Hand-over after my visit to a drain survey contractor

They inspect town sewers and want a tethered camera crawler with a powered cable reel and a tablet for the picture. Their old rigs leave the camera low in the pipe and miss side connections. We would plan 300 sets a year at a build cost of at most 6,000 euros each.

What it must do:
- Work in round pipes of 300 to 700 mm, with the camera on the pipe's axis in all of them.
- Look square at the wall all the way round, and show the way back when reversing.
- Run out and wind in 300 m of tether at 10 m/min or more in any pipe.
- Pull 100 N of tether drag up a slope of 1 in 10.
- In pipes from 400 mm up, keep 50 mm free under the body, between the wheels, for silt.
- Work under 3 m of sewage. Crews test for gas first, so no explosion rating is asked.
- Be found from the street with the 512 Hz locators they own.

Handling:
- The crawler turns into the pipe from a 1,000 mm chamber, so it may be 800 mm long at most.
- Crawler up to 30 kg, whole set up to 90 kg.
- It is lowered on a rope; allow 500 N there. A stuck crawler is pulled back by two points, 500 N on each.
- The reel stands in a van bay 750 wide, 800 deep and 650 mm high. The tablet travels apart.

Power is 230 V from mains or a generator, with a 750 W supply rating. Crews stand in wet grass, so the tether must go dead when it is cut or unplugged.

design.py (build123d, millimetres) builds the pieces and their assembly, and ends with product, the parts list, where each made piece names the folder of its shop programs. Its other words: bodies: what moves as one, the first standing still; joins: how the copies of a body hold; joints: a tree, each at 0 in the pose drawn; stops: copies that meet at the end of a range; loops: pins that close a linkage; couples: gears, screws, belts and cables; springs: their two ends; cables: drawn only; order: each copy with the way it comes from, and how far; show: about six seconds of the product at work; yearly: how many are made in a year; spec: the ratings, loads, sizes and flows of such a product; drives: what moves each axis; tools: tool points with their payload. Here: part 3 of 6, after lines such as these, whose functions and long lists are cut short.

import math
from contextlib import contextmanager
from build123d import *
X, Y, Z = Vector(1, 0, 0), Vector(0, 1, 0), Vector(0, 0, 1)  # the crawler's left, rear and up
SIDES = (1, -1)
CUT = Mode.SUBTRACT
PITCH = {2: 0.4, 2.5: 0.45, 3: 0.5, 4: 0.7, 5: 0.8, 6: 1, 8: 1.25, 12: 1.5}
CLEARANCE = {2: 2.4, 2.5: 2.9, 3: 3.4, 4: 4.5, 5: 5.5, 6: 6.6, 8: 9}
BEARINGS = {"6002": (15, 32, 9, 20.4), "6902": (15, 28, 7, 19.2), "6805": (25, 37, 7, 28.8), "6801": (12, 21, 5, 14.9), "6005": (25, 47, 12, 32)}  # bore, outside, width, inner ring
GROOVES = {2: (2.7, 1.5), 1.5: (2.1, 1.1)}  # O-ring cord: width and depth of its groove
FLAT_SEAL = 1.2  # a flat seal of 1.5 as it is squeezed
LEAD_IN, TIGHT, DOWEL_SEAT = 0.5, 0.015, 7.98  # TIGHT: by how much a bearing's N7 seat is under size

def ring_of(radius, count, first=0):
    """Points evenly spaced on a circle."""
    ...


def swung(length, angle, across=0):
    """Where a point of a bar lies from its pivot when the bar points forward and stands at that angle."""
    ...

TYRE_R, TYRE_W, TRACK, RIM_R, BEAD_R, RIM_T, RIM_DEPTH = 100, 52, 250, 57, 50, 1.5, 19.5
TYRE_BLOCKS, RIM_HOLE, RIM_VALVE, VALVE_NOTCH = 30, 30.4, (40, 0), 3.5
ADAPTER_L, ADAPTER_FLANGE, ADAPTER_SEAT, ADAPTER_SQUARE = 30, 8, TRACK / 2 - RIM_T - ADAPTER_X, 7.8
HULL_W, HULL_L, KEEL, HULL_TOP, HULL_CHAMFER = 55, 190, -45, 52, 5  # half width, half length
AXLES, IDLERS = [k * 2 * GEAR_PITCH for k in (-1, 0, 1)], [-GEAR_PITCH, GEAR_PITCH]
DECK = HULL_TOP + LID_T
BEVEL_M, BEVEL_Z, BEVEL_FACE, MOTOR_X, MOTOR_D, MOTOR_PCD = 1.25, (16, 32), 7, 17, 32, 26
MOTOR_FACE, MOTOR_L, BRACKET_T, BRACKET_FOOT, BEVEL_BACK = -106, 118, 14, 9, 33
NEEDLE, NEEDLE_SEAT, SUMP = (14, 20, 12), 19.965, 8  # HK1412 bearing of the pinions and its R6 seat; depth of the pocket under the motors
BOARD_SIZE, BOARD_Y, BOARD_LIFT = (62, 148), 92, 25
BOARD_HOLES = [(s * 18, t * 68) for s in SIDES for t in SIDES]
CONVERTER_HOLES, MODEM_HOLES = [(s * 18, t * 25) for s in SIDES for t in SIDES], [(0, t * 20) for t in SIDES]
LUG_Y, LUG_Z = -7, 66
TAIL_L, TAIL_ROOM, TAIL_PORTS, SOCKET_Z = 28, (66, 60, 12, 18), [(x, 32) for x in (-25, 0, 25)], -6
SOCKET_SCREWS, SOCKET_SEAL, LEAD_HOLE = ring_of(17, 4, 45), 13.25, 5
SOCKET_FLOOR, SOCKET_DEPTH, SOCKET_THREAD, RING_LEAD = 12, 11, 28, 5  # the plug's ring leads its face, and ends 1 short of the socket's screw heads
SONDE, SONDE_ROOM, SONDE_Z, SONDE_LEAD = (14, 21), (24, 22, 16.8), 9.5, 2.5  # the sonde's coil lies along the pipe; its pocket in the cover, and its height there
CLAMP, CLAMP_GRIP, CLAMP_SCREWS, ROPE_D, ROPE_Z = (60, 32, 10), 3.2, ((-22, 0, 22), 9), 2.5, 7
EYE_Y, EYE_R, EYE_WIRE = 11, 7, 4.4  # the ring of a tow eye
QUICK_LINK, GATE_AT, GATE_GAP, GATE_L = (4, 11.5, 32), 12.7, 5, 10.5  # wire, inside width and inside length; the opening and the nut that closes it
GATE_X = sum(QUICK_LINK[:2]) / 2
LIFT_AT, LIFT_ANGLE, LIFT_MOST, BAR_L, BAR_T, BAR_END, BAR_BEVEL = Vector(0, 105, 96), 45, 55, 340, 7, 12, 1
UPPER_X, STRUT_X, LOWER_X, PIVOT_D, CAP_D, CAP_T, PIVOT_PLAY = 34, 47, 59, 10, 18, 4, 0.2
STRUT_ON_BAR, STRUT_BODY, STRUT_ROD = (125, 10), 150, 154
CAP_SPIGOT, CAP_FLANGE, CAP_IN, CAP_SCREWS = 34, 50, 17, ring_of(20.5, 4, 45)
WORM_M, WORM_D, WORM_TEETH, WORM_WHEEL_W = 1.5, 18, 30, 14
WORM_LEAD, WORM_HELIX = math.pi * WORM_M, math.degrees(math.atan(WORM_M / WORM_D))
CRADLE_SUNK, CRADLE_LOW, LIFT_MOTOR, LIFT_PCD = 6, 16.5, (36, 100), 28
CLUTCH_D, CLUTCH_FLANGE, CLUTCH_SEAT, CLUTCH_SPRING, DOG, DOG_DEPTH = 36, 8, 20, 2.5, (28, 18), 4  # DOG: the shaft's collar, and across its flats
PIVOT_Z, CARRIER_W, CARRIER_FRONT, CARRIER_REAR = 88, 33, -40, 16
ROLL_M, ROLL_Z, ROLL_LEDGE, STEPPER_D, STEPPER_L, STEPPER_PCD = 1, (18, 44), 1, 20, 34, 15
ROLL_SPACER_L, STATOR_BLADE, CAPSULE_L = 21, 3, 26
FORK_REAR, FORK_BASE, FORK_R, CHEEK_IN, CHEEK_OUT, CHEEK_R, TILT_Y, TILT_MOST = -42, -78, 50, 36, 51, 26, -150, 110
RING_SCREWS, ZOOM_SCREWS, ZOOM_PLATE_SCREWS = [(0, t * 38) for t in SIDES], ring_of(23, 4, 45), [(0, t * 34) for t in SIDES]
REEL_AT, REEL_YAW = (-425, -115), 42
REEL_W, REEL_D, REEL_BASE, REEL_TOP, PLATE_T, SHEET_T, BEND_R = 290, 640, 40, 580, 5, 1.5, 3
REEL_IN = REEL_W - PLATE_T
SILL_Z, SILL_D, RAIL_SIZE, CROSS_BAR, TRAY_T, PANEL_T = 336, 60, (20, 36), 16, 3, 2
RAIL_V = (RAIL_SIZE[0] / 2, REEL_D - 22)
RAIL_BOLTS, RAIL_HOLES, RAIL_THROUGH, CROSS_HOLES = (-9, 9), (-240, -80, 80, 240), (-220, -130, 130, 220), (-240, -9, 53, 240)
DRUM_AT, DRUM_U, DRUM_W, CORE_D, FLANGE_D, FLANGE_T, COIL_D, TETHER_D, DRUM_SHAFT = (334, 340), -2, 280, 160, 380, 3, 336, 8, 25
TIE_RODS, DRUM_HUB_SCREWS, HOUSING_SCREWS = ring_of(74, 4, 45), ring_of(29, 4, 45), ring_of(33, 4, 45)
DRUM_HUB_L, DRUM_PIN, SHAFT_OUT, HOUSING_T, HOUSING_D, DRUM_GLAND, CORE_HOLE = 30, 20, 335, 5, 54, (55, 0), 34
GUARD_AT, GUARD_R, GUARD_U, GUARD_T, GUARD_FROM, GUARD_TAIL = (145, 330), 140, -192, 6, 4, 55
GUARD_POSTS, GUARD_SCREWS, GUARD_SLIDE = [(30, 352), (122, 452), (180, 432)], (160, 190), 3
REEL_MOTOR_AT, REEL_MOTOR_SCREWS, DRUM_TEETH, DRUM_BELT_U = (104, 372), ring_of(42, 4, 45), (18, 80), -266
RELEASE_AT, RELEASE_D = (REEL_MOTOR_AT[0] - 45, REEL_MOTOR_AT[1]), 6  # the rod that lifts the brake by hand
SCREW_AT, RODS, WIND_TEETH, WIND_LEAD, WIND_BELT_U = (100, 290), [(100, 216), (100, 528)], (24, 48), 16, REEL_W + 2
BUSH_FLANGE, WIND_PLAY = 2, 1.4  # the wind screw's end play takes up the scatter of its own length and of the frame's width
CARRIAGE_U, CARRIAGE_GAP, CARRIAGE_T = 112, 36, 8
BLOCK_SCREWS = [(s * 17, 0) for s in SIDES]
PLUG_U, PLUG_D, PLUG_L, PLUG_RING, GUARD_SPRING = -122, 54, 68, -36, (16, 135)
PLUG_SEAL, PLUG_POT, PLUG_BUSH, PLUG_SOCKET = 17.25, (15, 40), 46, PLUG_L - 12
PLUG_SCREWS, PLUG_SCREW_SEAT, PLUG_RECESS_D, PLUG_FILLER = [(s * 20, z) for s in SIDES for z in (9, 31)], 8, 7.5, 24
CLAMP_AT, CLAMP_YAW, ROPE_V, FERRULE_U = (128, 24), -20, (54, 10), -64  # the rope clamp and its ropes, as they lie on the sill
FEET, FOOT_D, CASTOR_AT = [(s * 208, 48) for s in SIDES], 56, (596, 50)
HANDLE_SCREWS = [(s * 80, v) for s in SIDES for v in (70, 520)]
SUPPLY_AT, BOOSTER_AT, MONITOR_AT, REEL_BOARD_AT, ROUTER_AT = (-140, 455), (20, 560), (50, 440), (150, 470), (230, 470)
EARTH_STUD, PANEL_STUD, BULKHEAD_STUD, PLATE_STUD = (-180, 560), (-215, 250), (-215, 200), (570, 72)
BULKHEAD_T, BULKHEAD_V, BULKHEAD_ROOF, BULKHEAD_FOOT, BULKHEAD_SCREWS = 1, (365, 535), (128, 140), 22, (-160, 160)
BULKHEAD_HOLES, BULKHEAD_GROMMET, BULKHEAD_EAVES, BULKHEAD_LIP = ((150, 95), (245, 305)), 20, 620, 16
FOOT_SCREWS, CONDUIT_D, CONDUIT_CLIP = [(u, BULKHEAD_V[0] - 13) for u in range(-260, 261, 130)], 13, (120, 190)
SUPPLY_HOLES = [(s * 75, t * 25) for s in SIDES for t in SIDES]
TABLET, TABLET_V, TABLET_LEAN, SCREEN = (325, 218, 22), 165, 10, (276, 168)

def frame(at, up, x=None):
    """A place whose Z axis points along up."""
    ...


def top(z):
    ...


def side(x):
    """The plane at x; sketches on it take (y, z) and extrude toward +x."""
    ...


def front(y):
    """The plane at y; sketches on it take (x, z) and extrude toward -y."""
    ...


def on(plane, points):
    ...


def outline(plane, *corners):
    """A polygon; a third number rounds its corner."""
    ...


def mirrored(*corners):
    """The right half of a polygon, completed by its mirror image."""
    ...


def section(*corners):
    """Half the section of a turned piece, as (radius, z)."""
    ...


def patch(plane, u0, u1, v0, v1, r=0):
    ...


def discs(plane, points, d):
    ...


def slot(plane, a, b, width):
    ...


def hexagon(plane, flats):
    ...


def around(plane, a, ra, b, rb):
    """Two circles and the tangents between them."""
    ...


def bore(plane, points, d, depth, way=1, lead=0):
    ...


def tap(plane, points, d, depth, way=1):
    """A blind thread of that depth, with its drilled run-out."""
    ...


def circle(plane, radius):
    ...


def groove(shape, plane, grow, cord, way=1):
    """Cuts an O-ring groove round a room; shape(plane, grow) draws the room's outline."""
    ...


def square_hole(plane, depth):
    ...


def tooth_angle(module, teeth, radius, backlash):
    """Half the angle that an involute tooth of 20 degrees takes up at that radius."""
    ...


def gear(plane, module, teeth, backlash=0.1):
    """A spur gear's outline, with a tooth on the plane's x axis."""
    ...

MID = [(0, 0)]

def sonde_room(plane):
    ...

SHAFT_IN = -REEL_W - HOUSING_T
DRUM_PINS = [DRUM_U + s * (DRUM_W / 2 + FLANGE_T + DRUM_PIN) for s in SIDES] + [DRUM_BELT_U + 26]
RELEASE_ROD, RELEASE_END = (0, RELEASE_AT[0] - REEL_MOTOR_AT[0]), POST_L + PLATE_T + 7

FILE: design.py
def make_plug_shell():  # the M28 x 1.5 thread takes the connector's body; resin in the room behind it seals the cores and anchors the tether's aramid
    r, (start, end) = PLUG_D / 2, PLUG_POT
    with BuildPart() as shell:
        revolve(section((15, 0), (r - 2, 0), (r, 2), (r, 42), (18, PLUG_SOCKET), (18, PLUG_L - 3), (15, PLUG_L), (8.05, PLUG_L), (8.05, PLUG_SOCKET), (6.5, PLUG_SOCKET), (6.5, PLUG_BUSH), (5, PLUG_BUSH), (5, end),
                        (13.2, end), (13.2, start), (14, start), (14, 1)), Axis.Z)
        groove(circle, top(0), PLUG_SEAL, 1.5, -1)
        bore(front(-r), PLUG_SCREWS, PLUG_RECESS_D, r - PLUG_SCREW_SEAT)
        tap(front(-PLUG_SCREW_SEAT), PLUG_SCREWS, 4, 9)
        bore(side(r), [(0, PLUG_FILLER)], 4, r - 5)  # the resin is poured through here
    return shell.part


def make_spring_guard():
    with BuildPart() as spring:
        extrude(discs(top(0), MID, GUARD_SPRING[0]) - discs(top(0), MID, GUARD_SPRING[0] - 4), GUARD_SPRING[1])
    return spring.part


def make_plug_rest():
    high = PLUG_D / 2
    with BuildPart() as rest:
        extrude(patch(top(0), -14, 14, -14, 14, 4), high - 3)
        extrude(discs(side(-14), [(0, high)], GUARD_SPRING[0]), 28, mode=CUT)
        bore(top(high), MID, 10, high - 10)
        bore(top(high), MID, CLEARANCE[5], high)
    return rest.part


# Bought parts

def screw(standard, d, length):
    """ISO 4762 cap, ISO 7380 button, ISO 10642 countersunk and ISO 4026 set screws."""
    r, point = d / 2, 0.12 * d
    shank = [(0, -length), (r - point, -length), (r, point - length)]
    cap, button = {2: 3.8, 2.5: 4.5, 3: 5.5, 4: 7, 5: 8.5, 6: 10, 8: 13}[d] / 2, {3: 5.7, 4: 7.6, 5: 9.5, 6: 10.5}.get(d, 0) / 2
    head, high = {"ISO4762": ([(r, 0), (cap, 0), (cap, 0.9 * d), (0.9 * cap, d)], d),
                  "ISO7380": ([(r, 0), (button, 0), (button, 0.08 * d), (0.9 * button, 0.22 * d), (0.42 * button, 0.55 * d)], 0.55 * d),
                  "ISO10642": ([(r, -0.62 * d), (1.12 * d, 0)], 0), "ISO4026": ([(r, 0)], 0)}[standard]
    with BuildPart() as part:
        revolve(section(*shank, *head, (0, high)), Axis.Z)
        extrude(hexagon(top(high), d * {"ISO4762": 0.78, "ISO4026": 0.5}.get(standard, 0.6)), -d * (0.55 if standard == "ISO4762" else 0.35), mode=CUT)
    return part.part


def turned(*corners):
    with BuildPart() as part:
        revolve(section(*corners), Axis.Z)
    return part.part


def tube(inside, outside, length):
    return turned((inside / 2, 0), (outside / 2, 0), (outside / 2, length), (inside / 2, length))


def dowel(d, length):
    return turned((0, 0), (0.4 * d, 0), (d / 2, 0.1 * d), (d / 2, length - 0.1 * d), (0.4 * d, length), (0, length))


def nut(d, flats, high):
    with BuildPart() as part:
        extrude(hexagon(top(0), flats), high)
        bore(top(high), MID, d, high)
    return part.part


def lock_nut(d, flats, high, collar):
    """ISO 10511, with its nylon insert."""
    with BuildPart() as part:
        extrude(hexagon(top(0), flats), high)
        extrude(discs(top(high), MID, 0.88 * flats), collar)
        bore(top(0), MID, d, high + collar, -1)
    return part.part


def spacer(d, flats, length, stud):
    """A hexagon spacer with a stud below."""
    with BuildPart() as part:
        extrude(hexagon(top(0), flats), length)
        bore(top(length), MID, d, 3 * d)
        extrude(discs(top(0), MID, d), -stud)
    return part.part


def bearing_ring(number, outer):
    inside, outside, width, ring = BEARINGS[number]
    r, back, half = (ring / 2 + 0.25, outside / 2, width / 6 + 0.02) if outer else (ring / 2, inside / 2, width / 6)
    ridge = r + (outside - ring) / 12
    return turned((back, 0), (r, 0), (r, width / 2 - half), (ridge, width / 2 - half), (ridge, width / 2 + half), (r, width / 2 + half), (r, width), (back, width))


def shaft_seal(shaft, outside, width=5):
    r, big = shaft / 2, outside / 2
    return turned((r + 1, 0), (big, 0), (big, width), (r + 1, width), (r + 1, 0.7 * width), (r - 0.15, width / 2), (r + 1, 0.3 * width))


def o_ring(inside, cord):
    with BuildPart() as part:
        Torus((inside + cord) / 2, cord / 2)
    return part.part

def lid_seal(shape, plane, grow, cord, way=1):
    """An O-ring as it lies in its groove."""
    path = shape(plane.offset(way * (cord / 2 - GROOVES[cord][1])), grow).face().outer_wire()
    with BuildPart() as part:
        sweep(discs(Plane(path @ 0, z_dir=path % 0), MID, cord), path, is_frenet=False)
    return part.part


def grommet(inside, hole, sheet, squeeze=0.1):
    r, lip = hole / 2 + squeeze, hole / 2 + squeeze + 0.6
    return turned((inside / 2, -1), (r, -1), (lip, 0), (r, 0), (r, sheet), (lip + 1, sheet), (lip + 1, sheet + 1), (inside / 2, sheet + 1))


def lead_grommet(ways, sheet=BULKHEAD_T):
    """A grommet with a tight hole for each lead."""
    with BuildPart() as part:
        add(grommet(0, BULKHEAD_GROMMET, sheet, 0.5))
        for across, up, d in ways:
            bore(top(-1), [(across, up)], d, sheet + 2, -1)
    return part.part


def strip(sketch, length):
    with BuildPart() as part:
        extrude(sketch, length)
    return part.part


def foot_seal():
    with BuildPart() as part:
        extrude(patch(top(0), -REEL_IN, REEL_IN, BULKHEAD_V[0] - BULKHEAD_FOOT, BULKHEAD_V[0] - BEND_R - BULKHEAD_T), 1.5)
        bore(top(0), FOOT_SCREWS, CLEARANCE[3], 1.5, -1)
    return part.part


def wing_nut():
    with BuildPart() as part:
        revolve(section((0, 0), (4, 0), (3, 4.6), (0, 4.6)), Axis.Z)
        extrude(outline(front(0.75), *mirrored((3, 0.5), (10, 6, 1.5), (10, 10.5, 1.5), (6, 10.5, 1.5), (3, 4.6))), 1.5)
        bore(top(0), MID, 4, 10, -1)
    return part.part


def slotted_nut():
    """KM4 lock nut."""
    with BuildPart() as part:
        revolve(section((10, 0), (13, 0), (16, 1.5), (16, 6), (10, 6)), Axis.Z)
        with PolarLocations(16, 4):
            Box(4, 4, 20, mode=CUT)
    return part.part


def ring_lug():
    with BuildPart() as part:
        extrude(around(top(0), (0, 0), 4, (0, -12), 2), 0.8)
        bore(top(0.8), MID, 4.3, 0.8)
    return part.part


def conduit_clip():
    r = CONDUIT_D / 2
    with BuildPart() as part:
        extrude(discs(front(5), [(0, r + 1)], 2 * r + 2) + patch(front(5), -CONDUIT_D - 4, 0, 0, 2) - discs(front(5), [(0, r + 1)], 2 * r), 10)
        bore(top(2), [(-CONDUIT_D, 0)], CLEARANCE[3], 2)
    return part.part


def clinch_nut():
    return turned((2, -0.9), (2.7, -0.9), (2.7, 0), (3.95, 0), (3.95, 2), (2, 2))


def gland(d=12):
    """An M12 or M16 cable gland."""
    cable, flats, cap, neck, shoulder, high = {12: (7.2, 15, 16.7, 12, 17, 22), 16: (TETHER_D, 19, 21.2, 15.2, 19.5, 25)}[d]
    with BuildPart() as part:
        revolve(section((cable / 2, -8), (d / 2, -8), (d / 2, 0), (neck / 2, 3.5), (neck / 2, 5.5), (cap / 2, 5.5), (cap / 2, shoulder), (neck / 2, high), (cable / 2, high)), Axis.Z)
        extrude(hexagon(top(0), flats) - discs(top(0), MID, cable + 1), 3.5)
    return part.part


def head_socket():
    with BuildPart() as part:
        revolve(section((0, -8), (6, -8), (6, 15), (4.2, 15), (4.2, 7), (0, 7)), Axis.Z)
        extrude(hexagon(top(0), 17), 4)
    return part.part


def head_plug():
    """z = 0 is the socket's seat."""
    with BuildPart() as part:
        revolve(section((0, 7), (4.1, 7), (4.1, 15), (6, 15), (6, 6), (9, 6), (10, 7), (10, 20), (8, 21), (8, 32), (5, 40), (0, 40)), Axis.Z)
        extrude(discs(top(8), ring_of(10.5, 16), 2), 11, mode=CUT)
    return part.part


def gearmotor(d, length, pilot, shaft, holes, thread):
    """The case of a gearmotor; its face is at z = 0."""
    r = d / 2
    with BuildPart() as case:
        revolve(section((0, -length), (r - 2, -length), (r - 2, -0.88 * length), (r, -0.88 * length), (r, -0.42 * length), (r - 0.5, -0.41 * length), (r, -0.4 * length), (r, 0), (pilot / 2 - 0.02, 0), (pilot / 2 - 0.02, 1.8), (0, 1.8)), Axis.Z)
        bore(top(1.8), MID, shaft + 0.06, 10)
        bore(top(0), holes, thread, 2.4 * thread)
    return case.part


def motor_shaft(d, length):
    with BuildPart() as shaft:
        revolve(section((0, -8), (d / 2, -8), (d / 2, length - 0.4), (d / 2 - 0.4, length), (0, length)), Axis.Z)
        extrude(patch(top(length), d / 2 - (1 if d > 7 else 0.5), d, -d, d), 3 - length, mode=CUT)
    return shaft.part


def bevel_gear(wheel):
    """Stock bevel gears; the cone's apex is the origin."""
    teeth, mate = BEVEL_Z[wheel], BEVEL_Z[not wheel]
    heel = Vector(teeth, 0, mate) * BEVEL_M / 2
    out, toe = Vector(heel.Z, 0, -heel.X).normalized(), 1 - BEVEL_FACE / heel.length
    at = lambda high, scale=1: ((heel + out * high * BEVEL_M).X * scale, (heel + out * high * BEVEL_M).Z * scale)
    spur = teeth / out.X
    pitch = BEVEL_M * spur / 2
    flank = [(pitch + h * BEVEL_M, math.pi / spur - tooth_angle(BEVEL_M, spur, pitch + h * BEVEL_M, 0.14)) for h in (-1.25, -0.45, 0.3, 1.2)]
    gap = [heel + out * (r * math.cos(a) - pitch) + Y * s * r * math.sin(a) for s in SIDES for r, a in flank[::s]]
    back, hub, end = BEVEL_BACK - MOTOR_X, NEEDLE[0] / 2, MOTOR_FACE - AXLES[0] - 3
    rest = [(13, back), (0, back), (0, -2), (10, -2), (10, at(-1.8, toe)[1])] if wheel else [(hub, at(-2.2)[1]), (hub, end), (0, end), (0, at(-1.8, toe)[1])]
    with BuildPart() as part:
        revolve(section(at(-1.8, toe), at(1, toe), at(1), at(-2.2), *rest), Axis.Z)
        cutter = Solid.make_loft([Wire.make_polygon([p * scale for p in gap]) for scale in (toe - 0.03, 1.03)], True)
        with PolarLocations(0, teeth, 0 if wheel else 180 / teeth):
            add(cutter, mode=CUT)
        if wheel:
            square_hole(top(back), back + 2)
            bore(side(10), [(0, 2.5)], 4, 7)
        else:
            extrude(discs(top(0), MID, 8.04) & patch(top(0), -5, 3.02, -5, 5), end, mode=CUT)
    return part.part


def worm_wheel():
    twist = math.degrees(WORM_WHEEL_W * math.tan(math.radians(WORM_HELIX)) / (WORM_M * WORM_TEETH / 2))
    with BuildPart() as wheel:
        first = gear(top(-WORM_WHEEL_W / 2).rotated((0, 0, -twist / 2)), WORM_M, WORM_TEETH, 0.2)
        add(Solid.extrude_linear_with_rotation(first, (0, 0, -WORM_WHEEL_W / 2), Z * WORM_WHEEL_W, twist))
        bore(top(WORM_WHEEL_W / 2), MID, CLUTCH_SEAT + 0.05, WORM_WHEEL_W, lead=LEAD_IN)
    return wheel.part


def tyre():
    """A 200 x 50 pneumatic tyre with its tube."""
    half, groove_z = TYRE_W / 2, 8
    wall = [(BEAD_R - 1.1, RIM_DEPTH, 3), (RIM_R + 0.5, RIM_DEPTH), (RIM_R + 2, half - 3), (72, half, 20), (TYRE_R - 4, half - 1.5, 9), (TYRE_R - 1, groove_z + 1.8), (TYRE_R - 5, groove_z + 1), (TYRE_R - 5, groove_z - 1), (TYRE_R, groove_z - 1.8)]
    with BuildPart() as part:
        revolve(section(*wall, *[(c[0], -c[1], *c[2:]) for c in wall[::-1]]), Axis.Z)
        revolve(patch(Plane.XZ, BEAD_R + 6, TYRE_R - 11, 7 - half, half - 7, 14), Axis.Z, mode=CUT)
        shoulder = lambda s: Solid.extrude(outline(front(2), (TYRE_R - 4.5, s * groove_z), (TYRE_R + 1, s * groove_z), (TYRE_R + 1, s * half), (TYRE_R - 14, s * half), (TYRE_R - 7, s * (half - 7))).face(), -Y * 4)
        with PolarLocations(0, TYRE_BLOCKS):
            add([shoulder(1), shoulder(-1)], mode=CUT)
        with PolarLocations(TYRE_R, TYRE_BLOCKS, 180 / TYRE_BLOCKS):
            Box(7, 3, 2 * groove_z, mode=CUT)
    return part.part


def tube_valve():
    with BuildPart() as part:
        revolve(section((0, -3), (3.5, -3), (3.5, 9), (2.8, 9), (2.8, 12), (4, 12), (4, 19), (3, 20), (0, 20)), Axis.Z)
        extrude(discs(side(0), MID, 5), BEAD_R - 1 - RIM_VALVE[0])
    return part.part


def strut_eye():
    return slot(side(-BAR_T / 2), (0, 0), (0, 0.5), 16) - discs(side(-BAR_T / 2), MID, PIVOT_D + 0.02)


def strut_cylinder():
    with BuildPart() as part:
        revolve(section((0, 7), (3.4, 7), (3.4, 10), (5, 13), (5, 20), (7.5, 22), (7.5, STRUT_BODY - 9), (6.8, STRUT_BODY - 8), (7.5, STRUT_BODY - 7), (7.5, STRUT_BODY), (3.03, STRUT_BODY), (3.03, 24), (0, 24)), Axis.Z)
        extrude(strut_eye(), BAR_T)
    return part.part


def strut_rod():
    with BuildPart() as part:
        revolve(section((0, 7), (3.4, 7), (3.4, 10), (5, 13), (5, 22), (3, 22), (3, STRUT_ROD), (0, STRUT_ROD)), Axis.Z)
        extrude(strut_eye(), BAR_T)
    return part.part


def pulley_radius(teeth, pitch):
    return teeth * pitch / (2 * math.pi) - 0.12 * pitch


def pulley(teeth, pitch, width, hole, hub=None, flat=0, cross=None, flange=0):
    """A toothed pulley, its teeth from z = 0 to width; hub: (diameter, from, to); cross: (diameter, z, depth) of a radial hole."""
    r = pulley_radius(teeth, pitch)
    with BuildPart() as part:
        extrude(discs(top(0), MID, 2 * r) - discs(top(0), ring_of(r - 0.1 * pitch, teeth), 0.6 * pitch), width)
        if flange:
            for z in (-flange, width):
                extrude(discs(top(z), MID, 2 * r + pitch), flange)
        if hub:
            extrude(discs(top(hub[1]), MID, hub[0]), hub[2] - hub[1])
        extrude(discs(top(-50), MID, hole) & patch(top(-50), -hole, hole / 2 - flat + (not flat), -hole, hole), 100, mode=CUT)
        if cross:
            bore(side(hub[0] / 2), [(0, cross[1])], cross[0], cross[2])
    return part.part


def slip_pulley():
    """Two disc springs and a ring nut press the pulley on its hub."""
    with BuildPart() as part:
        add(pulley(WIND_TEETH[1], 5, 10, 12.03, (24, 10, 20), cross=(4, 17, 7)))
        revolve(section((12, 10), (22, 10), (22, 10.8), (17, 11.6), (17, 14), (12, 14)), Axis.Z)
    return part.part


def belt(a, b, teeth, pitch, width):
    ra, rb = (pulley_radius(t, pitch) for t in teeth)
    with BuildPart() as part:
        extrude(around(top(0), a, ra + 0.35 * pitch, b, rb + 0.35 * pitch) - around(top(0), a, ra, b, rb), width)
    return part.part


def module_box(size, holes, d, ear):
    """A cased module, with ears of that thickness at its fixing holes."""
    w, length, high = size
    with BuildPart() as part:
        extrude(patch(top(0), -w / 2, w / 2, -length / 2, length / 2, 2), high)
        if ear:
            bore(top(high), holes, 2.4 * d, high - ear)
        bore(top(0), holes, CLEARANCE[d] if ear else d, ear or 2 * d, -1)
    return part.part


def reflector_lamp(d, length):
    r = d / 2
    return turned((0, 0), (r, 0), (r, length), (r - 1, length), (0.3 * r, 0.3 * length), (0.2 * r, 0.3 * length), (0.15 * r, 0.42 * length), (0, 0.45 * length))


def tail_socket():
    barrel, end = SOCKET_THREAD / 2, SOCKET_FLOOR + SOCKET_DEPTH
    with BuildPart() as part:
        revolve(section((0, -14), (10.95, -14), (10.95, 0), (barrel, 0), (barrel, end), (11, end), (11, SOCKET_FLOOR), (0, SOCKET_FLOOR)), Axis.Z)
        extrude(patch(top(0), -16, 16, -16, 16, 3), 3)
        extrude(discs(top(SOCKET_FLOOR), ring_of(6, 6), 1.6), 7)
        extrude(patch(top(SOCKET_FLOOR), 9.5, 11.5, -1, 1), SOCKET_DEPTH)  # key
        bore(top(3), SOCKET_SCREWS, CLEARANCE[3], 3)
    return part.part


def tether_plug():
    barrel, face = SOCKET_THREAD / 2, PLUG_RING + RING_LEAD
    with BuildPart() as part:
        revolve(section((0, 12), (14, 12), (14, 0), (20, 0), (20, -4), (23, -5), (23, PLUG_RING + 2), (21, PLUG_RING), (barrel, PLUG_RING), (barrel, face + SOCKET_DEPTH), (10.9, face + SOCKET_DEPTH), (10.9, face), (0, face)), Axis.Z)
        extrude(discs(top(-32), ring_of(24, 12), 5), 25, mode=CUT)
        extrude(patch(top(face), 9.3, 12, -1.1, 1.1), SOCKET_DEPTH, mode=CUT)  # keyway
        bore(top(face), ring_of(6, 6), 1.7, 8, -1)
    return part.part


def eye_bolt():
    with BuildPart() as part:
        revolve(section((0, -10), (2.5, -10), (2.5, 0), (5.5, 0), (4.5, 4), (0, 4)), Axis.Z)
        with Locations(frame((0, 0, EYE_Y), X)):
            Torus(EYE_R, EYE_WIRE / 2)
    return part.part


def quick_link():
    """It hangs from its origin, the inside of its upper bend."""
    wire, width, length = QUICK_LINK
    path = slot(front(0), (0, -width / 2), (0, width / 2 - length), width + wire).face().outer_wire()
    with BuildPart() as part:
        sweep(discs(Plane(path @ 0, z_dir=path % 0), MID, wire), path, is_frenet=False)
        extrude(discs(top(-GATE_AT), [(GATE_X, 0)], wire + 1), GATE_GAP / 2, both=True, mode=CUT)
    return part.part


def link_gate():
    with BuildPart() as part:
        extrude(hexagon(Plane((GATE_X, 0, 0)), 7) - discs(top(0), [(GATE_X, 0)], QUICK_LINK[0] + 0.05), -GATE_L)
    return part.part.moved(Pos(0, 0, GATE_GAP / 2 + 2 - GATE_AT))


def sonde_potting():
    with BuildPart() as part:
        extrude(sonde_room(top(0)), SONDE_ROOM[2])
        extrude(discs(front((TAIL_L + SONDE[1]) / 2), [(0, SONDE_Z)], SONDE[0]), SONDE[1], mode=CUT)
        bore(top(0), [(0, TAIL_L / 2)], SONDE_LEAD, SONDE_Z, -1)
    return part.part


def fill_valve():  # 8V1 thread under the cap
    with BuildPart() as part:
        revolve(section((0, -16), (4, -16), (4, 27), (0, 27)), Axis.Z)
        extrude(hexagon(top(0), 12), 2.5)
        extrude(hexagon(top(15), 11), 13)
    return part.part


def zoom_block():
    with BuildPart() as part:
        extrude(patch(top(0), -20, 20, -20, 20, 2), -58)
        revolve(section((0, 0), (17, 0), (17, 18), (14, 18), (13, 16), (0, 17.5)), Axis.Z)
        bore(top(0), ZOOM_SCREWS, 2, 5)
    return part.part


def tether_coil():
    """300 m of tether, close-wound."""
    r, half = COIL_D / 2 - TETHER_D / 2, TETHER_D / 2
    with BuildPart() as part:
        with BuildSketch(Plane.XZ):
            add(patch(Plane.XY, CORE_D / 2, r + 1, 0, DRUM_W))
            with Locations(*[(r, z + half) for z in range(0, DRUM_W, TETHER_D)]):
                Circle(half - 0.05)
        revolve(axis=Axis.Z)
    return part.part


def reversing_screw():
    shoulder = REEL_IN - BUSH_FLANGE - WIND_PLAY / 2
    return turned((0, -REEL_W - 1), (6, -REEL_W - 1), (6, -shoulder), (8, -shoulder), (8, shoulder), (6, shoulder), (6, REEL_W + 22), (0, REEL_W + 22))


def follower_block():
    with BuildPart() as part:
        extrude(patch(top(0), -25, 25, -16, 16, 3), CARRIAGE_GAP)
        bore(top(0), MID, 16.1, CARRIAGE_GAP, -1)
        bore(top(0), BLOCK_SCREWS, CLEARANCE[4], CARRIAGE_GAP, -1)
    return part.part


def reel_motor():
    with BuildPart() as part:
        revolve(section((0, 0), (50, 0), (50, 8), (55, 10), (55, 26), (36, 30), (36, 48), (0, 48)), Axis.Z)
        bore(top(48), MID, 12.06, 10)
        extrude(discs(top(20), [RELEASE_ROD], RELEASE_D), RELEASE_END - 20)
        bore(top(0), REEL_MOTOR_SCREWS, 5, 10, -1)
    return part.part


def counter_encoder():
    with BuildPart() as part:
        extrude(slot(top(0), (-17, 0), (17, 0), 9), 2)
        revolve(section((0, 0), (13, 0), (13, 16), (8, 17), (8, 24), (0, 24)), Axis.Z)
        bore(top(0), MID, 8.3, 12, -1)
        bore(top(2), ring_of(17, 2), CLEARANCE[3], 2)
    return part.part


def roll_slip_stator():
    """Its end is a blade."""
    with BuildPart() as part:
        extrude(discs(top(0), MID, 5), 17)
        extrude(patch(top(15), -3, 3, -STATOR_BLADE / 2, STATOR_BLADE / 2), 5.2)
        chamfer(part.faces().sort_by(Axis.Z)[-1].edges(), 0.6)
    return part.part


def drum_slip_stator():
    with BuildPart() as part:
        revolve(section((19.05, 0), (39, 0), (39, 45), (19.05, 45)), Axis.Z)
        extrude(patch(top(41), -66, -30, -7, 7, 3), 4)
        extrude(discs(top(45), [(-60, 0)], 12), 25)
        bore(top(70), [(-60, 0)], 5, 12)
    return part.part


def drum_slip_rotor():
    with BuildPart() as part:
        revolve(section((12.52, -12), (22, -12), (22, -0.2), (19, -0.2), (19, 45), (12.52, 45)), Axis.Z)
        bore(side(22), [(0, -6)], 5, 11)
    return part.part


def trolley_handle():
    with BuildPart() as part:
        extrude(outline(top(0), *mirrored((105, 20, 14), (105, 100, 6))), -16)
        extrude(outline(top(-16), *mirrored((101, 4, 18), (101, 60, 6))), -13)
        chamfer(part.faces().sort_by(Axis.Z)[0].edges(), 4)
        for s in SIDES:
            extrude(patch(front(100), s * 68, s * 92, -15, 0, 3), -440)
        bore(top(0), HANDLE_SCREWS, 5, 11)
    return part.part


def panel_device(head):
    """A 22 mm panel device with that head; z = 0 lies on its seal."""
    return turned((0, -34 - FLAT_SEAL), (9.5, -34 - FLAT_SEAL), (9.5, -14), (11, -14), (11, 0), (14, 0), (14, 2), *head, (0, head[-1][1]))


def inlet_seal():
    with BuildPart() as part:
        extrude(patch(top(0), -24, 24, -19, 19, 4) - patch(top(0), -13.6, 13.6, -15.6, 15.6, 2), 1.5)
        bore(top(0), ring_of(19, 2), CLEARANCE[3], 1.5, -1)
    return part.part


def breaker():
    """It fits the inlet's cut-out; its test and reset buttons lie under a membrane."""
    with BuildPart() as part:
        extrude(patch(top(0), -13.6, 13.6, -15.6, 15.6, 2), -48)
        extrude(patch(top(0), -24, 24, -19, 19, 4), 3)
        extrude(discs(top(3), [(0, 8), (0, -8)], 11), 3)
        bore(top(3), ring_of(19, 2), CLEARANCE[3], 3)
    return part.part


def mains_inlet():
    with BuildPart() as part:
        extrude(patch(top(0), -13.6, 13.6, -15.6, 15.6, 2), -26)
        extrude(patch(top(0), -24, 24, -19, 19, 4), 3)
        extrude(outline(top(3), *mirrored((12, -4), (12, 7), (7, 12))), -15, mode=CUT)
        bore(top(3), ring_of(19, 2), CLEARANCE[3], 3)
    return part.part


TABLET_PLACE = Pos(0, 0, -4) * Location(Plane.XZ.rotated((-TABLET_LEAN, 0, 0)))


def tablet_case():
    """Stands on its lower edge and on its kickstand."""
    w, h, t = TABLET
    lean = Plane(TABLET_PLACE)
    with BuildPart() as part:
        extrude(patch(lean, -w / 2, w / 2, 0, h, 20), t)
        fillet(part.faces().sort_by(Axis.Y)[0].edges(), 5)
        extrude(patch(lean.offset(t), -w / 2 + 9, w / 2 - 9, 9, h - 9, 12), -1.5, mode=CUT)
        extrude(patch(lean.offset(t), -SCREEN[0] / 2 - 1, SCREEN[0] / 2 + 1, (h - SCREEN[1]) / 2 - 1, (h + SCREEN[1]) / 2 + 1), -3, mode=CUT)
        for s in SIDES:
            extrude(patch(lean.offset(2), s * 100, s * 134, h - 4, h + 4, 2), t - 4)
        extrude(patch(lean.offset(t), -28, 28, h - 7, h - 4, 1.4), -4, mode=CUT)
        extrude(outline(side(-60), (19, 116), (20, 126), (86, 0), (78, 0)), 120)
        split(bisect_by=Plane.XY)
    return part.part


def tablet_screen():
    with BuildPart() as part:
        extrude(patch(top(0), -SCREEN[0] / 2, SCREEN[0] / 2, -SCREEN[1] / 2, SCREEN[1] / 2), 1.5)
    return part.part


# The pieces

def made(material, finish, **more):
    return {"material": material, "finish": finish, **more}


def bought(name, finish, material, grams=None, threads=(), **more):
    return {"bought": name, "finish": finish, "material": material, **({"grams": grams} if grams else {}), **({"threads": list(threads)} if threads else {}), **more}


def thread(d, start, end, male=False, pitch=None):
    return {"male": male, "d": d, "pitch": pitch or PITCH[d], "from": list(start), "to": list(end)}


def threads(d, points, z0, z1):
    return [thread(d, (x, y, z0), (x, y, z1)) for x, y in points]


ALU, SHEET, STAINLESS, FREE_STAINLESS = "aluminium 6061-T6", "aluminium 5052-H32", "stainless steel 304", "stainless steel 303"
SILVER, BLUE, ORANGE, BLACK = "aluminium", "#0a52d6 paint", "#f2600c paint", "black plastic"
DRIVE_UNIT, LIFT_UNIT = "planetary gear motor 32 mm, 48 V 80 W, 75:1, 6 N m, 7.5 N m peak, with encoder", "planetary gear motor 36 mm, 48 V 20 W, 100:1, 2.5 N m, 3.4 N m peak, with encoder"
STEPPER_UNIT, REEL_UNIT = "geared stepper motor 20 mm, 12 V 2 W, 40:1, 0.45 N m", "disc gear motor 48 V 150 W, 135 rpm, 7 N m, with encoder, clutch and spring brake with hand release"
STRUT_UNIT, SCREW_UNIT = "stainless gas spring 6/15, stroke 100, 60 N", "self-reversing lead screw 16 x 16 with follower block"
CAPSULE_UNIT, RING_UNIT, TABLET_UNIT = "capsule slip ring 12.5 mm, 18 ways, 2 A", "through-bore slip ring 25 mm, 6 ways, 5 A", "rugged 12 inch tablet with kickstand"
TYRE_UNIT = "pneumatic tyre 200 x 50 with tube and TR87 valve"
PANEL_THREAD = [thread(22, (0, 0, 0), (0, 0, -14), True, 1)]
PIECES = {
    **{name: made(ALU, SILVER) for name in (
        "Hull", "Deck lid", "Motor bracket", "Nose", "Tail cap", "Hoop bracket", "Small hub", "Hub disc", "Pedestal", "Bearing cap", "Worm cradle", "Upper bar", "Lower bar", "Carrier", "Carrier cover",
        "Lamp plate", "Lamp arm", "Side lamp", "Fork", "Cheek cover", "Camera shell", "Bezel", "Left plate", "Right plate", "Cross bar", "Drum core", "Drum hub", "Bearing housing", "Motor cheek",
        "Cheek post", "Drive cover", "Carriage cheek", "Counter wheel", "Plug shell", "Plug rest", "Rope clamp", "Roll spacer", "Pinch arm", "Guide rod",
        "Slide block", "Guide tube", "Guide roller", "Roller bridge")},
    **{name: made(SHEET, SILVER) for name in ("Stepper plate", "Zoom plate", "Rear panel", "Tray", "Motor guard", "Belt guard", "Belt pan")},
    **{name: made(FREE_STAINLESS, "stainless steel") for name in ("Drive axle", "Axle", "Hub cap", "Lift shaft", "Long sleeve", "Short sleeve", "Strut sleeve", "Pivot cap", "Roll shaft", "Drive trunnion", "Cable trunnion")},
    **{name: made(STAINLESS, "stainless steel") for name in ("Front hoop", "Rear hoop", "Hoop arm", "Drum shaft", "Spring guard", "Pinch spring")},
    **{name: made("steel C45", "steel") for name in ("Axle gear", "Idler gear", "Worm")},
    "Pinch roller": made("acetal (POM)", BLACK), "Side roller": made("acetal (POM)", "white plastic"),
    **{name: made("brass C360", "brass") for name in ("Roll gear", "Roll pinion")},
    **{name: made(SHEET, BLUE) for name in ("Hood", "Front panel")},
    "Clutch hub": made("steel C45", "steel", threads=[thread(CLUTCH_SEAT, (0, 0, CAP_IN - 1), (0, 0, WORM_WHEEL_W / 2 + 2), True, 1)]),
    "Drive board": made("FR4", "green"), "Reel board": made("FR4", "green"), "Head board": made("FR4", "green"), "LED ring": made("FR4", "white"),
    "Side cover": made(ALU, "#202226 paint"), "Wheel adapter": made(ALU, ORANGE), "Rim half": made("steel DC01", ORANGE), "Small tyre": made("rubber NR", "black rubber"),
    "Sonde cover": made("ABS", BLACK), "Sonde gasket": made("rubber EPDM", "black rubber"), "Worm bush": made("phosphor bronze", "bronze"), "Base rail": made("aluminium 6063-T6", SILVER), "Drum flange": made(SHEET, "black paint"), "Bulkhead": made(SHEET, "black paint"),
    "Tyre": bought(TYRE_UNIT, "black rubber", "rubber NR", 480), "Tube valve": bought(TYRE_UNIT, "brass", "brass", 8),
    "Rim washer": bought("stainless spring lock washer DIN 7980 M6", "stainless steel", "stainless steel"),
    "Axle spacer": bought("stainless hexagon spacer M6 x 30, male and female", "stainless steel", "stainless steel", threads=[thread(6, (0, 0, 0), (0, 0, -12), True), thread(6, (0, 0, ADAPTER_L), (0, 0, ADAPTER_L - 18))]),
    "Shaft seal": bought("shaft seal 15 x 24 x 5 NBR", "black rubber", "rubber NBR", 3),
    "Roll seal": bought("shaft seal 27 x 37 x 5 NBR", "black rubber", "rubber NBR", 4), "Tilt seal": bought("shaft seal 12 x 18 x 3 NBR", "black rubber", "rubber NBR", 1),
    # Each of these rings is as long as its groove, or up to 2.5 % shorter: the lid's groove is 835 long, a side cover's 893, the bezel's 260
    **{name: bought(f"O-ring NBR {size}", "black rubber", "rubber NBR") for name, size in (
        ("Lid O-ring", "264 x 2"), ("Cover O-ring", "282 x 2"), ("Tail O-ring", "78 x 2"), ("Pedestal O-ring", "137 x 1.5"), ("Carrier O-ring", "96 x 1.5"), ("Lamp O-ring", "63 x 1.5"), ("Cheek O-ring", "89 x 1.5"), ("Bezel O-ring", "81 x 1.5"))},
    "Cap O-ring": {"bought": "ORING 31.5x1.5"}, "Trunnion O-ring": {"bought": "ORING 7x1"}, "Plug O-ring": {"bought": "ORING 33x1.5"}, "Flange O-ring": {"bought": "ORING 20x1.5"}, "Socket O-ring": {"bought": "ORING 25x1.5"}, "Arm O-ring": {"bought": "ORING 6x1.5"},
    "Valve seal": bought("bonded seal M8, 8.7 x 14 x 1", "stainless steel", "stainless steel"), "Gland seal": bought("flat seal 12 x 17 x 1.5 NBR", "black rubber", "rubber NBR"),
    "Device seal": bought("flat seal 22 x 28 x 1.5 NBR", "black rubber", "rubber NBR"),
    "Lead seal": bought("single-wire seal 2.5 x 5.6 x 10 NBR", "black rubber", "rubber NBR"), "Cradle pin": {"bought": "ISO2338 4x10"},
    "Bracket pin": {"bought": "ISO2338 4x20"}, "Stop pin": {"bought": "ISO2338 3x12"}, "Stop finger": {"bought": "ISO2338 2.5x10"}, "Arm pin": {"bought": "ISO2338 8x50"},
    "Carriage pin": {"bought": "ISO2338 6x50"}, "Guide bush": bought("acetal plain bearing 16 x 18 x 15, bore D11 when pressed in", "#d8d2b0 plastic", "acetal (POM)"),
    "Pinion bearing": bought("drawn cup needle bearing HK1412", "steel", "steel", 11), "Thrust bush": bought("flanged sintered bronze bush 8 x 12 x 8, flange 16 x 2", "bronze", "sintered bronze"),
    "Hoop sleeve": bought("stainless spacer sleeve 4.3 x 8 x 20", "stainless steel", "stainless steel"),
    "Rope ferrule": bought("swaged ferrule for 2.5 mm wire rope", SILVER, "aluminium"), "Rope stop": bought("swaged end stop for 2.5 mm wire rope", SILVER, "aluminium"),
    "Idler pin": {"bought": "ISO2338 8x24"}, "Counter shaft": {"bought": "ISO2338 8x60"}, "Roller pin": {"bought": "ISO2338 8x32"}, "Drum pin": bought("stainless slotted spring pin ISO 8752 6 x 40", "stainless steel", "stainless spring steel 301"),
    "Bronze bush": bought("sintered bronze bush 8 x 12 x 8", "bronze", "sintered bronze"),
    "Pivot bush": bought("wrapped PTFE bush 10 x 12 x 7", "bronze", "bronze"),
    "Screw bush": bought("flanged bronze bush 12 x 16 x 7", "bronze", "sintered bronze"),
    "Bevel wheel": bought("hardened bevel gear, module 1.25, 32 teeth", "blackened steel", "steel", threads=[thread(4, (10, 0, 2.5), (5, 0, 2.5))]),
    "Bevel pinion": bought("hardened bevel gear, module 1.25, 16 teeth, ground hub, D bore", "blackened steel", "steel"),
    "Drive motor": bought(DRIVE_UNIT, "steel", "steel", 560, threads(3, ring_of(MOTOR_PCD / 2, 4, 45), 0, -7)), "Drive motor shaft": bought(DRIVE_UNIT, "steel", "steel"),
    "Lift motor": bought(LIFT_UNIT, "steel", "steel", 480, threads(3, ring_of(LIFT_PCD / 2, 2), 0, -7)), "Lift motor shaft": bought(LIFT_UNIT, "steel", "steel"),
    "Stepper": bought(STEPPER_UNIT, "steel", "steel", 55, threads(2, ring_of(STEPPER_PCD / 2, 2), 0, -4.8)),
    "Roll stepper shaft": bought(STEPPER_UNIT, "steel", "steel", 3), "Tilt stepper shaft": bought(STEPPER_UNIT, "steel", "steel", 2),
    "Worm wheel": bought("throated worm wheel, module 1.5, 30 teeth, 14 wide, aluminium bronze, bore 20", "bronze", "aluminium bronze"),
    "Disc spring": bought("disc spring washer DIN 2093, 40 x 20.4 x 2.25", "blackened steel", "spring steel"),
    "Limiter nut": bought("slotted lock nut DIN 981 KM4, M20 x 1", "steel", "steel", threads=[thread(CLUTCH_SEAT, (0, 0, 0), (0, 0, 6), pitch=1)]),
    "Strut cylinder": bought(STRUT_UNIT, "stainless steel", "stainless steel", 95), "Strut rod": bought(STRUT_UNIT, "chrome", "stainless steel", 45),
    "Gland": {"bought": "GLAND M12", "finish": "nickel"}, "Drum gland": {"bought": "GLAND M16", "finish": "nickel"}, "Magnet": {"bought": "MAGNET 3x2"}, "Home sensor": bought("Hall switch 3 to 24 V with lead", BLACK, "plastic"),
    "Converter": bought("isolated brick DC converter, 66 to 160 V in, 48 V out, 400 W", BLACK, "aluminium", 130), "Booster": bought("isolated brick DC converter, 48 V to 150 V, 500 W, with enable input", BLACK, "aluminium", 130),
    "Insulation monitor": bought("insulation monitor for unearthed 150 V DC, 12 V 1 W, trips under 50 k", BLACK, "plastic", 45),
    "Modem": bought("two-wire Ethernet modem, 12 V 2 W", BLACK, "plastic", 35), "Video encoder": bought("two-channel HD video encoder with serial server, 12 V 2 W", BLACK, "plastic", 30),
    "Router": bought("Wi-Fi router with two-wire Ethernet modem, serial server and antenna socket, 12 V 3 W", BLACK, "plastic", 40), "Antenna": bought("sealed Wi-Fi stub antenna, 22 mm mount", BLACK, "plastic", 25, PANEL_THREAD),
    "Head socket": bought("sealed M12 panel socket, 8 pins, 2 A, keyed, IP68", "nickel", "brass", 18, [thread(12, (0, 0, 0), (0, 0, -8), True), thread(12, (0, 0, 15), (0, 0, 5), True, 1)]),
    "Head plug": bought("moulded M12 cable plug, 8 sockets, 2 A, keyed, IP68", "nickel", "brass", 25, [thread(12, (0, 0, 6), (0, 0, 15), pitch=1)]),
    "Board spacer": bought("brass hexagon spacer M3 x 25, male and female", "brass", "brass", threads=[thread(3, (0, 0, 0), (0, 0, -4), True), thread(3, (0, 0, BOARD_LIFT), (0, 0, BOARD_LIFT - 9))]),
    "Head spacer": bought("nylon spacer 2.7 x 5 x 5", "white plastic", "PA6"), "Ring spacer": bought("nylon spacer 2.2 x 4 x 3", "white plastic", "PA6"),
    "Tail socket": bought("sealed flange socket, 6 pins, 10 A, keyed, IP68, coupling thread M28 x 1.5", "nickel", "brass", 70), "Tow eye": bought("stainless eye bolt M5", "stainless steel", "stainless steel", threads=[thread(5, (0, 0, 0), (0, 0, -10), True)]),
    "Rear camera": bought("rear camera module 14 mm, 12 V 1 W", BLACK, "plastic", 6), "Rear lamp": bought("LED lamp module 14 mm, 12 V 1 W", "chrome", "aluminium", 4), "Tail window": bought("toughened glass 18 x 2.5", "clear", "glass"),
    "Sonde": bought("sealed 512 Hz sonde transmitter 14 x 21, 12 V 0.5 W", "copper", "ferrite", 15), "Sonde potting": bought("potting resin, two-part polyurethane", BLACK, "polyurethane resin"),
    "Pilot resistor": bought("sleeved wire-ended resistor 4.7 k, 1 %, 0.6 W", BLACK, "ceramic"), **{name: bought("stainless quick link 4 mm with screw gate, 280 kg", "stainless steel", "stainless steel") for name in ("Quick link", "Link gate")},
    "Fill valve": bought("fill valve 8V1 with cap, M8", "nickel", "brass", threads=[thread(8, (0, 0, 0), (0, 0, -16), True)]),
    "Lamp": bought("LED reflector lamp module 22 mm, 12 V 2 W", "chrome", "aluminium", 8), "Lamp window": bought("toughened glass 25 x 2", "clear", "glass"), "Camera window": bought("toughened glass 42 x 3", "clear", "glass"),
    "LED lens": bought("sealed LED collimator lens 12 mm", "clear", "acrylic"), "Laser": bought("sealed laser module 6 mm, 12 V 0.1 W", "#2f6fd0 plastic", "brass", 2),
    "Zoom block": bought("zoom camera block, 10x, 2 megapixels, two-wire HD video, serial control, 12 V 3 W", BLACK, "plastic", 130, threads(2, ZOOM_SCREWS, 0, -5)),
    "Roll slip ring": bought(CAPSULE_UNIT, BLACK, "plastic", 8), "Roll slip ring stator": bought(CAPSULE_UNIT, BLACK, "plastic", 2),
    "Tilt motor pulley": bought("GT2 pulley, 16 teeth, D bore", SILVER, "aluminium"), "Tilt pulley": bought("GT2 pulley, 40 teeth, flanged, D bore", SILVER, "aluminium"), "Tilt belt": bought("GT2 toothed belt 230 x 6", "black rubber", "rubber"),
    "Reel motor": bought(REEL_UNIT, "steel", "steel", 1950, threads(5, REEL_MOTOR_SCREWS, 0, 10) + [thread(RELEASE_D, (*RELEASE_ROD, RELEASE_END), (*RELEASE_ROD, RELEASE_END - 12), True)]), "Reel motor shaft": bought(REEL_UNIT, "steel", "steel", 40),
    "Release knob": bought("flat knurled knob 24 x 6, M6", SILVER, "aluminium", 7, threads(RELEASE_D, MID, 0, 6)),
    "Reel motor pulley": bought("HTD 5M pulley, 18 teeth, flanged, D bore", "zinc steel", "steel", threads=[thread(4, (11, 0, -5), (5, 0, -5))]), "Drum pulley": bought("HTD 5M pulley, 80 teeth", SILVER, "aluminium"),
    "Wind pulley": bought("HTD 5M pulley, 24 teeth, flanged", SILVER, "aluminium", threads=[thread(4, (17.5, 0, 13), (12.5, 0, 13))]), "Screw pulley": bought("HTD 5M pulley, 48 teeth, on a friction hub that slips at 0.8 N m", SILVER, "aluminium", threads=[thread(4, (12, 0, 17), (6, 0, 17))]),
    "Drum belt": bought("HTD 5M toothed belt 720 x 15", "black rubber", "rubber"), "Wind belt": bought("HTD 5M toothed belt 660 x 9", "black rubber", "rubber"),
    "Wind screw": bought(SCREW_UNIT, "stainless steel", "stainless steel", 850), "Follower block": bought(SCREW_UNIT, "bronze", "aluminium", 180),
    "Counter encoder": bought("bearingless shaft encoder, 3.3 V, 100 pulses", "chrome", "aluminium", 30),
    "Drum slip ring": bought(RING_UNIT, BLACK, "aluminium", 380, threads(5, [(-60, 0)], 70, 58)), "Drum slip ring rotor": bought(RING_UNIT, SILVER, "aluminium", 120, [thread(5, (22, 0, -6), (12.5, 0, -6))]),
    "Tether": bought("tether cable, 8 mm PUR with aramid, 2 x 1 mm2, a twisted pair and two thin pilot cores, 300 m", "#d8480e plastic", "TPU", 16500), "Tie rod": {"bought": "ROD M6x300"},
    **{f"Nut M{d}": {"bought": f"ISO4032 M{d}"} for d in (3, 4)}, **{f"Lock nut M{d}": {"bought": f"ISO10511 M{d}"} for d in (4, 6, 8)},
    "Tether plug": bought("sealed cable plug, 6 sockets, 10 A, keyed, IP68, with coupling ring M28 x 1.5", "chrome", "brass", 150,
                          [thread(28, (0, 0, 0), (0, 0, 12), True, 1.5), thread(SOCKET_THREAD, (0, 0, PLUG_RING), (0, 0, PLUG_RING + RING_LEAD + SOCKET_DEPTH), pitch=1.5)]),
    "Tether seal": bought("cable seal 8 x 14.2 x 10 NBR", "black rubber", "rubber NBR"), "Potting": bought("potting resin, two-part epoxy", BLACK, "epoxy"),
    "Foot": bought("rubber foot 56 x 37 with M6 insert", "black rubber", "rubber", 90, threads(6, MID, 0, -15)), "Buffer": bought("rubber buffer 32 x 18 with steel washer", "black rubber", "rubber", 15),
    "Trolley handle": bought("telescopic trolley handle", BLACK, "plastic", 650, threads(5, HANDLE_SCREWS, 0, -11)),
    "Transport wheel": bought("wheel 100 x 24, plain bore 12", "#3a3c40 plastic", "PP", 160), "Wheel bolt": bought("wheel axle bolt, shank 12 x 30, thread M8 x 18", "stainless steel", "stainless steel", threads=[thread(8, (0, 0, 0), (0, 0, -18), True)]),
    "Power supply": bought("enclosed mains supply 230 V to 48 V, 750 W, cooled through its base", SILVER, "aluminium", 1400, threads(4, SUPPLY_HOLES, 0, 8)),
    "Earth stud": bought("earth stud, button head M4 x 12", "stainless steel", "stainless steel", threads=[thread(4, (0, 0, 0), (0, 0, -12), True)]),
    "Lock washer": bought("toothed lock washer DIN 6798 M4", "zinc steel", "spring steel"), "Earth lug": bought("earth ring lug M4", "tin", "copper"),
    "Shaft plug": bought("ribbed end plug for 25 mm tube", BLACK, "LDPE"), "Zoom grommet": bought("rubber grommet 5 x 8 x 1.5", "black rubber", "rubber"),

    "Bulkhead grommet": bought("sealing grommet for a 20 mm hole, four leads", "black rubber", "rubber EPDM"), "Ring grommet": bought("sealing grommet for a 20 mm hole, three leads", "black rubber", "rubber EPDM"),
    "Pan grommet": bought("sealing grommet for a 20 mm hole in 1.5 mm sheet, three leads", "black rubber", "rubber EPDM"),
    "Bulkhead seal": bought("self-adhesive closed-cell EPDM foam strip 8 x 6, 580 long", "black rubber", "foam"), "Panel seal": bought("self-adhesive closed-cell EPDM foam strip 8 x 6, 310 long", "black rubber", "foam"),
    "Foot seal": bought("self-adhesive EPDM flat seal 18 x 1.5, 570 long", "black rubber", "rubber EPDM"), "Inlet seal": bought("EPDM flat seal for an IEC flange, 1.5 thick", "black rubber", "rubber EPDM"),
    "Gland nut": bought("gland lock nut M16 x 1.5", "nickel", "brass", threads=[thread(16, (0, 0, 0), (0, 0, 3), pitch=1.5)]), "Clinch nut": {"bought": "CLINCH M4"}, "Conduit clip": bought("P-clip 13 mm", "stainless steel", "stainless steel"),
    "Breaker": bought("residual-current breaker for panel mounting, two poles, 230 V 10 A, 30 mA, IP65", "#d8dadc plastic", "PA6", 90), "Wing nut": bought("stainless wing nut M4", "stainless steel", "stainless steel", threads=threads(4, MID, 0, 4.6)),
    "Mains inlet": bought("IEC C14 inlet with fuse and sealed pins, 250 V 6 A", BLACK, "PA6", 25), "Panel nut": bought("panel nut M22 x 1", "nickel", "brass", threads=[thread(22, (0, 0, 0), (0, 0, 4), pitch=1)]),
    "Power lamp": bought("panel lamp 22 mm, 12 V", "#28c060 plastic", "plastic", 20, PANEL_THREAD), "Power button": bought("latching two-pole mains switch 22 mm, 250 V 6 A", "#d02020 plastic", "plastic", 30, PANEL_THREAD),
    "Speed knob": bought("potentiometer 22 mm with knob, 10 k", BLACK, "plastic", 30, PANEL_THREAD), "Stop button": bought("emergency stop switch 22 mm, two poles, 250 V 6 A", "#d02020 plastic", "plastic", 45, PANEL_THREAD),
    "Panel socket": bought("round panel socket 22 mm, 8 pins", "nickel", "brass", 35, PANEL_THREAD),
    "Tablet": bought(TABLET_UNIT, "#262c36 plastic", "plastic", 1150), "Tablet screen": bought(TABLET_UNIT, "#2a62b4 plastic", "glass", 150),
}
for name, piece in PIECES.items():
    if "bought" not in piece:
        piece["folder"] = name.lower().replace(" ", "_")


# Putting it together: each call places copies, gives them their body and adds their step to the order.
# Screws without a lock nut or lock washer go in with medium threadlocker

PLACES, BODIES, JOINS, STEPS = {}, {"reel": []}, [], [[]]
SCREW_NAMES = {"ISO4762": "Cap screw", "ISO7380": "Button screw", "ISO10642": "Countersunk screw", "ISO4026": "Set screw"}


def xyz(vector):
    return [round(v, 5) for v in vector]


def axis_of(place):
    return Plane(place).z_dir


def copy_of(piece, body, place):
    PLACES.setdefault(piece, []).append(place)
    BODIES.setdefault(body, []).append(name := f"{piece}-{len(PLACES[piece])}")
    return name


def step(names, way, travel):
    """travel is a distance along way, or a list of straight moves."""
    move = {"path": [xyz(p) for p in travel]} if isinstance(travel, list) else {"from": xyz(way), "travel": travel}
    STEPS[-1].append({"put": names, **(move if STEPS[-1] else {})})


def put(piece, body, places, travel=30, way=1, **joins):
    """Copies come in along their own axis (way 1 or -1) or from a direction; joins are given as press="Hull-1"."""
    places = places if isinstance(places, list) else [places]
    names = [copy_of(piece, body, place) for place in places]
    ways = [way if isinstance(way, Vector) else axis_of(place) * way for place in places]
    for each in dict.fromkeys(tuple(xyz(w)) for w in ways):
        step([n for n, w in zip(names, ways) if tuple(xyz(w)) == each], each, travel)
    for kind, others in joins.items():
        JOINS.extend([name, other, kind] for name, other in zip(names, others if isinstance(others, list) else [others] * len(names)))
    return names if len(names) > 1 else names[0]


def put_unit(*parts, travel=30, way=1):
    """The parts of one bought unit, each (piece, body, place), in one step."""
    names = [copy_of(*part) for part in parts]
    step(names, way if isinstance(way, Vector) else axis_of(parts[0][2]) * way, travel)
    return names


def put_bearing(number, housing, fixed, turning, place, way=1, travel=45):
    """Its outer ring is pressed into housing, if there is one yet; returns the inner ring."""
    for ring in ("outer", "inner"):
        PIECES[f"{number} {ring} ring"] = {"bought": f"BEARING {number}"}
    outer, inner = put_unit((f"{number} outer ring", fixed, place), (f"{number} inner ring", turning, place), travel=travel, way=way)
    JOINS.extend([[outer, housing, "press"]] if housing else [])
    return inner


def put_screws(standard, d, length, body, base, plane, points, way=1, travel=None):
    piece = f"{SCREW_NAMES[standard]} M{d}x{length}"
    PIECES[piece] = {"bought": f"{standard} M{d}x{length}", "finish": "stainless steel", "material": "stainless steel"}
    return put(piece, body, [base * frame(p, plane.z_dir * way) for p in on(plane, points)], travel or length + d + 4)


def put_round(piece, body, place, how="wound"):
    STEPS[-1].append({"put": [name := copy_of(piece, body, place)], "in_place": how})
    return name


@contextmanager
def aside(name, way, travel):
    """What is put inside is built first, and then goes in as one."""
    STEPS.append([])
    yield
    group = STEPS.pop()
    step(["@" + name], way, travel)
    STEPS[-1].insert(-1, {"group": name, "steps": group})


def places_on(base, plane, points, way=1):
    return [base * frame(p, plane.z_dir * way, plane.x_dir) for p in on(plane, points)]


REEL = Pos(*REEL_AT) * Rot(0, 0, REEL_YAW)
U, V = Plane(REEL).x_dir, Plane(REEL).y_dir
PARKED_CLAMP = REEL * Pos(*CLAMP_AT, SILL_Z + CLAMP[1] / 2) * Rot(0, 0, CLAMP_YAW)
HULL = Pos(0, 0, TYRE_R)
PEDESTAL = HULL * Pos(0, LIFT_AT.Y, DECK)
PIVOT_A = LIFT_AT + Z * TYRE_R
PIVOT_C = PIVOT_A + swung(BAR_L, LIFT_ANGLE)
HEAD = Pos(PIVOT_C - Z * PIVOT_Z)
CAMERA = HEAD * Pos(0, TILT_Y, 0)
STRUT_FOOT, STRUT_HEAD = Vector(0, LUG_Y - HULL_L, TYRE_R + LUG_Z), PIVOT_A + swung(STRUT_ON_BAR[0], LIFT_ANGLE, STRUT_ON_BAR[1])
HAND = {1: "left", -1: "right"}
TRAIN = ["drive", "front idler", "middle axle", "rear idler", "rear axle"]


def across(u, at, s=1):
    """A place on an axis that runs across the reel."""
    return REEL * frame((u, *at), X * s)


def upright(u):
    """The place of a plate that is drawn flat and stands across the reel at u."""
    return REEL * Location(side(u))


def outward(s, x, y=0, z=0, base=HULL):
    """A place on an axis that runs across the crawler, pointing out on side s."""
    return base * frame((s * x, y, z), X * s)


def put_sealed(piece, body, place):
    """A fitting with an M12 thread, on its flat seal."""
    put("Gland seal", body, place)
    put(piece, body, place * Pos(0, 0, FLAT_SEAL))


def put_valve(body, place):
    put("Valve seal", body, place)
    put("Fill valve", body, place * Pos(0, 0, 1))


def put_board(piece, body, base):
    put("Board spacer", body, places_on(base, top(0), BOARD_HOLES), 12)
    put(piece, body, base * Pos(0, 0, BOARD_LIFT))
    put_screws("ISO4762", 3, 6, body, base, top(BOARD_LIFT + 1.6), BOARD_HOLES)


def put_module(piece, body, base, holes, length=8):
    put(piece, body, base, 100)
    put_screws("ISO4762", 3, length, body, base, top(3), holes)


def put_earth(place, sheet):
    """A stud through a sheet of that thickness; the washer's teeth reach bare metal."""
    put("Earth stud", "reel", place * frame((0, 0, -sheet), -Z))
    for piece, high in (("Lock washer", 0), ("Earth lug", 0.5), ("Nut M4", 1.3)):
        put(piece, "reel", place * Pos(0, 0, high))


def build_tray():
    floor = REEL * Pos(0, 0, REEL_BASE)
    put("Tray", "reel", floor * Pos(0, 0, -TRAY_T))
    put("Base rail", "reel", [floor * Pos(0, v, RAIL_SIZE[1] / 2) for v in RAIL_V])
    put_screws("ISO7380", 5, 10, "reel", floor, top(-TRAY_T), [(u, v + 2) for u in RAIL_HOLES for v in RAIL_V], -1)
    put("Power supply", "reel", floor * Pos(*SUPPLY_AT))
    put_screws("ISO7380", 4, 8, "reel", floor * Pos(*SUPPLY_AT), top(-TRAY_T), SUPPLY_HOLES, -1)
    put_earth(floor * Pos(*EARTH_STUD), TRAY_T)
    put("Conduit clip", "reel", floor * Pos(*CONDUIT_CLIP))
    put_screws("ISO7380", 3, 5, "reel", floor * Pos(*CONDUIT_CLIP), top(2), [(-CONDUIT_D, 0)])
    put_module("Booster", "reel", floor * Pos(*BOOSTER_AT), CONVERTER_HOLES, 6)
    put_module("Router", "reel", floor * Pos(*ROUTER_AT), MODEM_HOLES, 6)
    put_module("Insulation monitor", "reel", floor * Pos(*MONITOR_AT), MODEM_HOLES, 6)
    put_board("Reel board", "reel", floor * Pos(*REEL_BOARD_AT))
    put("Foot seal", "reel", floor, glue="Tray-1")
    put("Foot", "reel", places_on(floor, top(-TRAY_T), FEET), way=-1)
    put_screws("ISO7380", 6, 16, "reel", floor, top(0), FEET)
    put("Trolley handle", "reel", floor * Pos(0, 0, -TRAY_T), way=-1)
    put_screws("ISO7380", 5, 12, "reel", floor, top(0), HANDLE_SCREWS)


def build_side_plate(s):
    """A side plate with its drum bearing and screw bush; returns the bearing's inner ring."""
    plate = put("Right plate" if s > 0 else "Left plate", "reel", upright(REEL_IN if s > 0 else -REEL_W))
    seat = across(REEL_IN if s > 0 else SHAFT_IN, DRUM_AT, -s)
    with aside(f"bearing housing {s}", -U, 30):
        housing = put("Bearing housing", "reel", seat)
        ring = put_bearing("6005", housing, "reel", "drum", seat, -1)
    put_screws("ISO7380", 5, 10, "reel", seat, top(HOUSING_T * (s > 0)), HOUSING_SCREWS, s)
    put("Screw bush", "reel", across(s * REEL_IN, SCREW_AT, -s), press=plate)
    put_earth(REEL * frame((s * REEL_IN, *PLATE_STUD), X * -s, Z * s), PLATE_T)
    return ring


def build_reel_motor():
    cheek = GUARD_U - GUARD_T
    put("Motor cheek", "reel", upright(cheek))
    motor = across(cheek, REEL_MOTOR_AT, -1)
    put_unit(("Reel motor", "reel", motor), ("Reel motor shaft", "reel motor", motor * Pos(0, 0, 46.2)))
    put_screws("ISO10642", 5, 12, "reel", motor, top(-GUARD_T), REEL_MOTOR_SCREWS, -1)
    wheel = across(DRUM_BELT_U, REEL_MOTOR_AT)
    put("Reel motor pulley", "reel motor", wheel, 40, -1)
    put_screws("ISO4026", 4, 5, "reel motor", wheel, side(10), [(0, -5)])
    put("Cheek post", "reel", [across(cheek, at, -1) for at in GUARD_POSTS])
    put_screws("ISO10642", 5, 16, "reel", REEL, side(GUARD_U), GUARD_POSTS)
    guard = REEL * Pos(GUARD_U, *GUARD_AT)
    put("Motor guard", "reel", guard, 60, (Z - V).normalized())
    put_screws("ISO7380", 3, 8, "reel", guard, top(GUARD_R), [(-GUARD_T / 2, v - GUARD_AT[0]) for v in GUARD_SCREWS])


def build_drum():
    put("Drum core", "drum", across(DRUM_U - DRUM_W / 2, DRUM_AT))
    hubs = []
    for s in SIDES:
        face = across(DRUM_U + s * DRUM_W / 2, DRUM_AT, s)
        with aside(f"drum flange {s}", U * s, 30):
            put("Drum flange", "drum", face)
            hubs.append(put("Drum hub", "drum", face * Pos(0, 0, FLANGE_T)))
            put_screws("ISO7380", 5, 12, "drum", face, top(0), DRUM_HUB_SCREWS, -1)
            if s > 0:
                put("Drum gland", "drum", face * Pos(*DRUM_GLAND, FLANGE_T))  # holds the tether's inner end
                put("Gland nut", "drum", face * frame((*DRUM_GLAND, 0), -Z))
    middle = across(DRUM_U, DRUM_AT)
    put("Tie rod", "drum", places_on(middle, top(150), TIE_RODS), 310)
    for s in SIDES:
        put("Lock nut M6", "drum", places_on(middle, top(s * (DRUM_W / 2 + FLANGE_T)), TIE_RODS, s))
    put("Drum shaft", "drum", across(0, DRUM_AT), 500)
    hubs.append(put("Drum pulley", "drum", across(DRUM_BELT_U, DRUM_AT), 70, -1))
    put("Drum pin", "drum", [across(u, DRUM_AT) * frame(-X * 20, X) for u in DRUM_PINS], 45, -1, press=hubs)
    ring = across(REEL_IN - 70, DRUM_AT)
    put_unit(("Drum slip ring", "reel", ring), ("Drum slip ring rotor", "drum", ring), travel=140)
    put_screws("ISO4026", 5, 8, "drum", ring, side(20.5), [(0, -6)])
    put_round("Tether", "drum", across(DRUM_U - DRUM_W / 2, DRUM_AT))
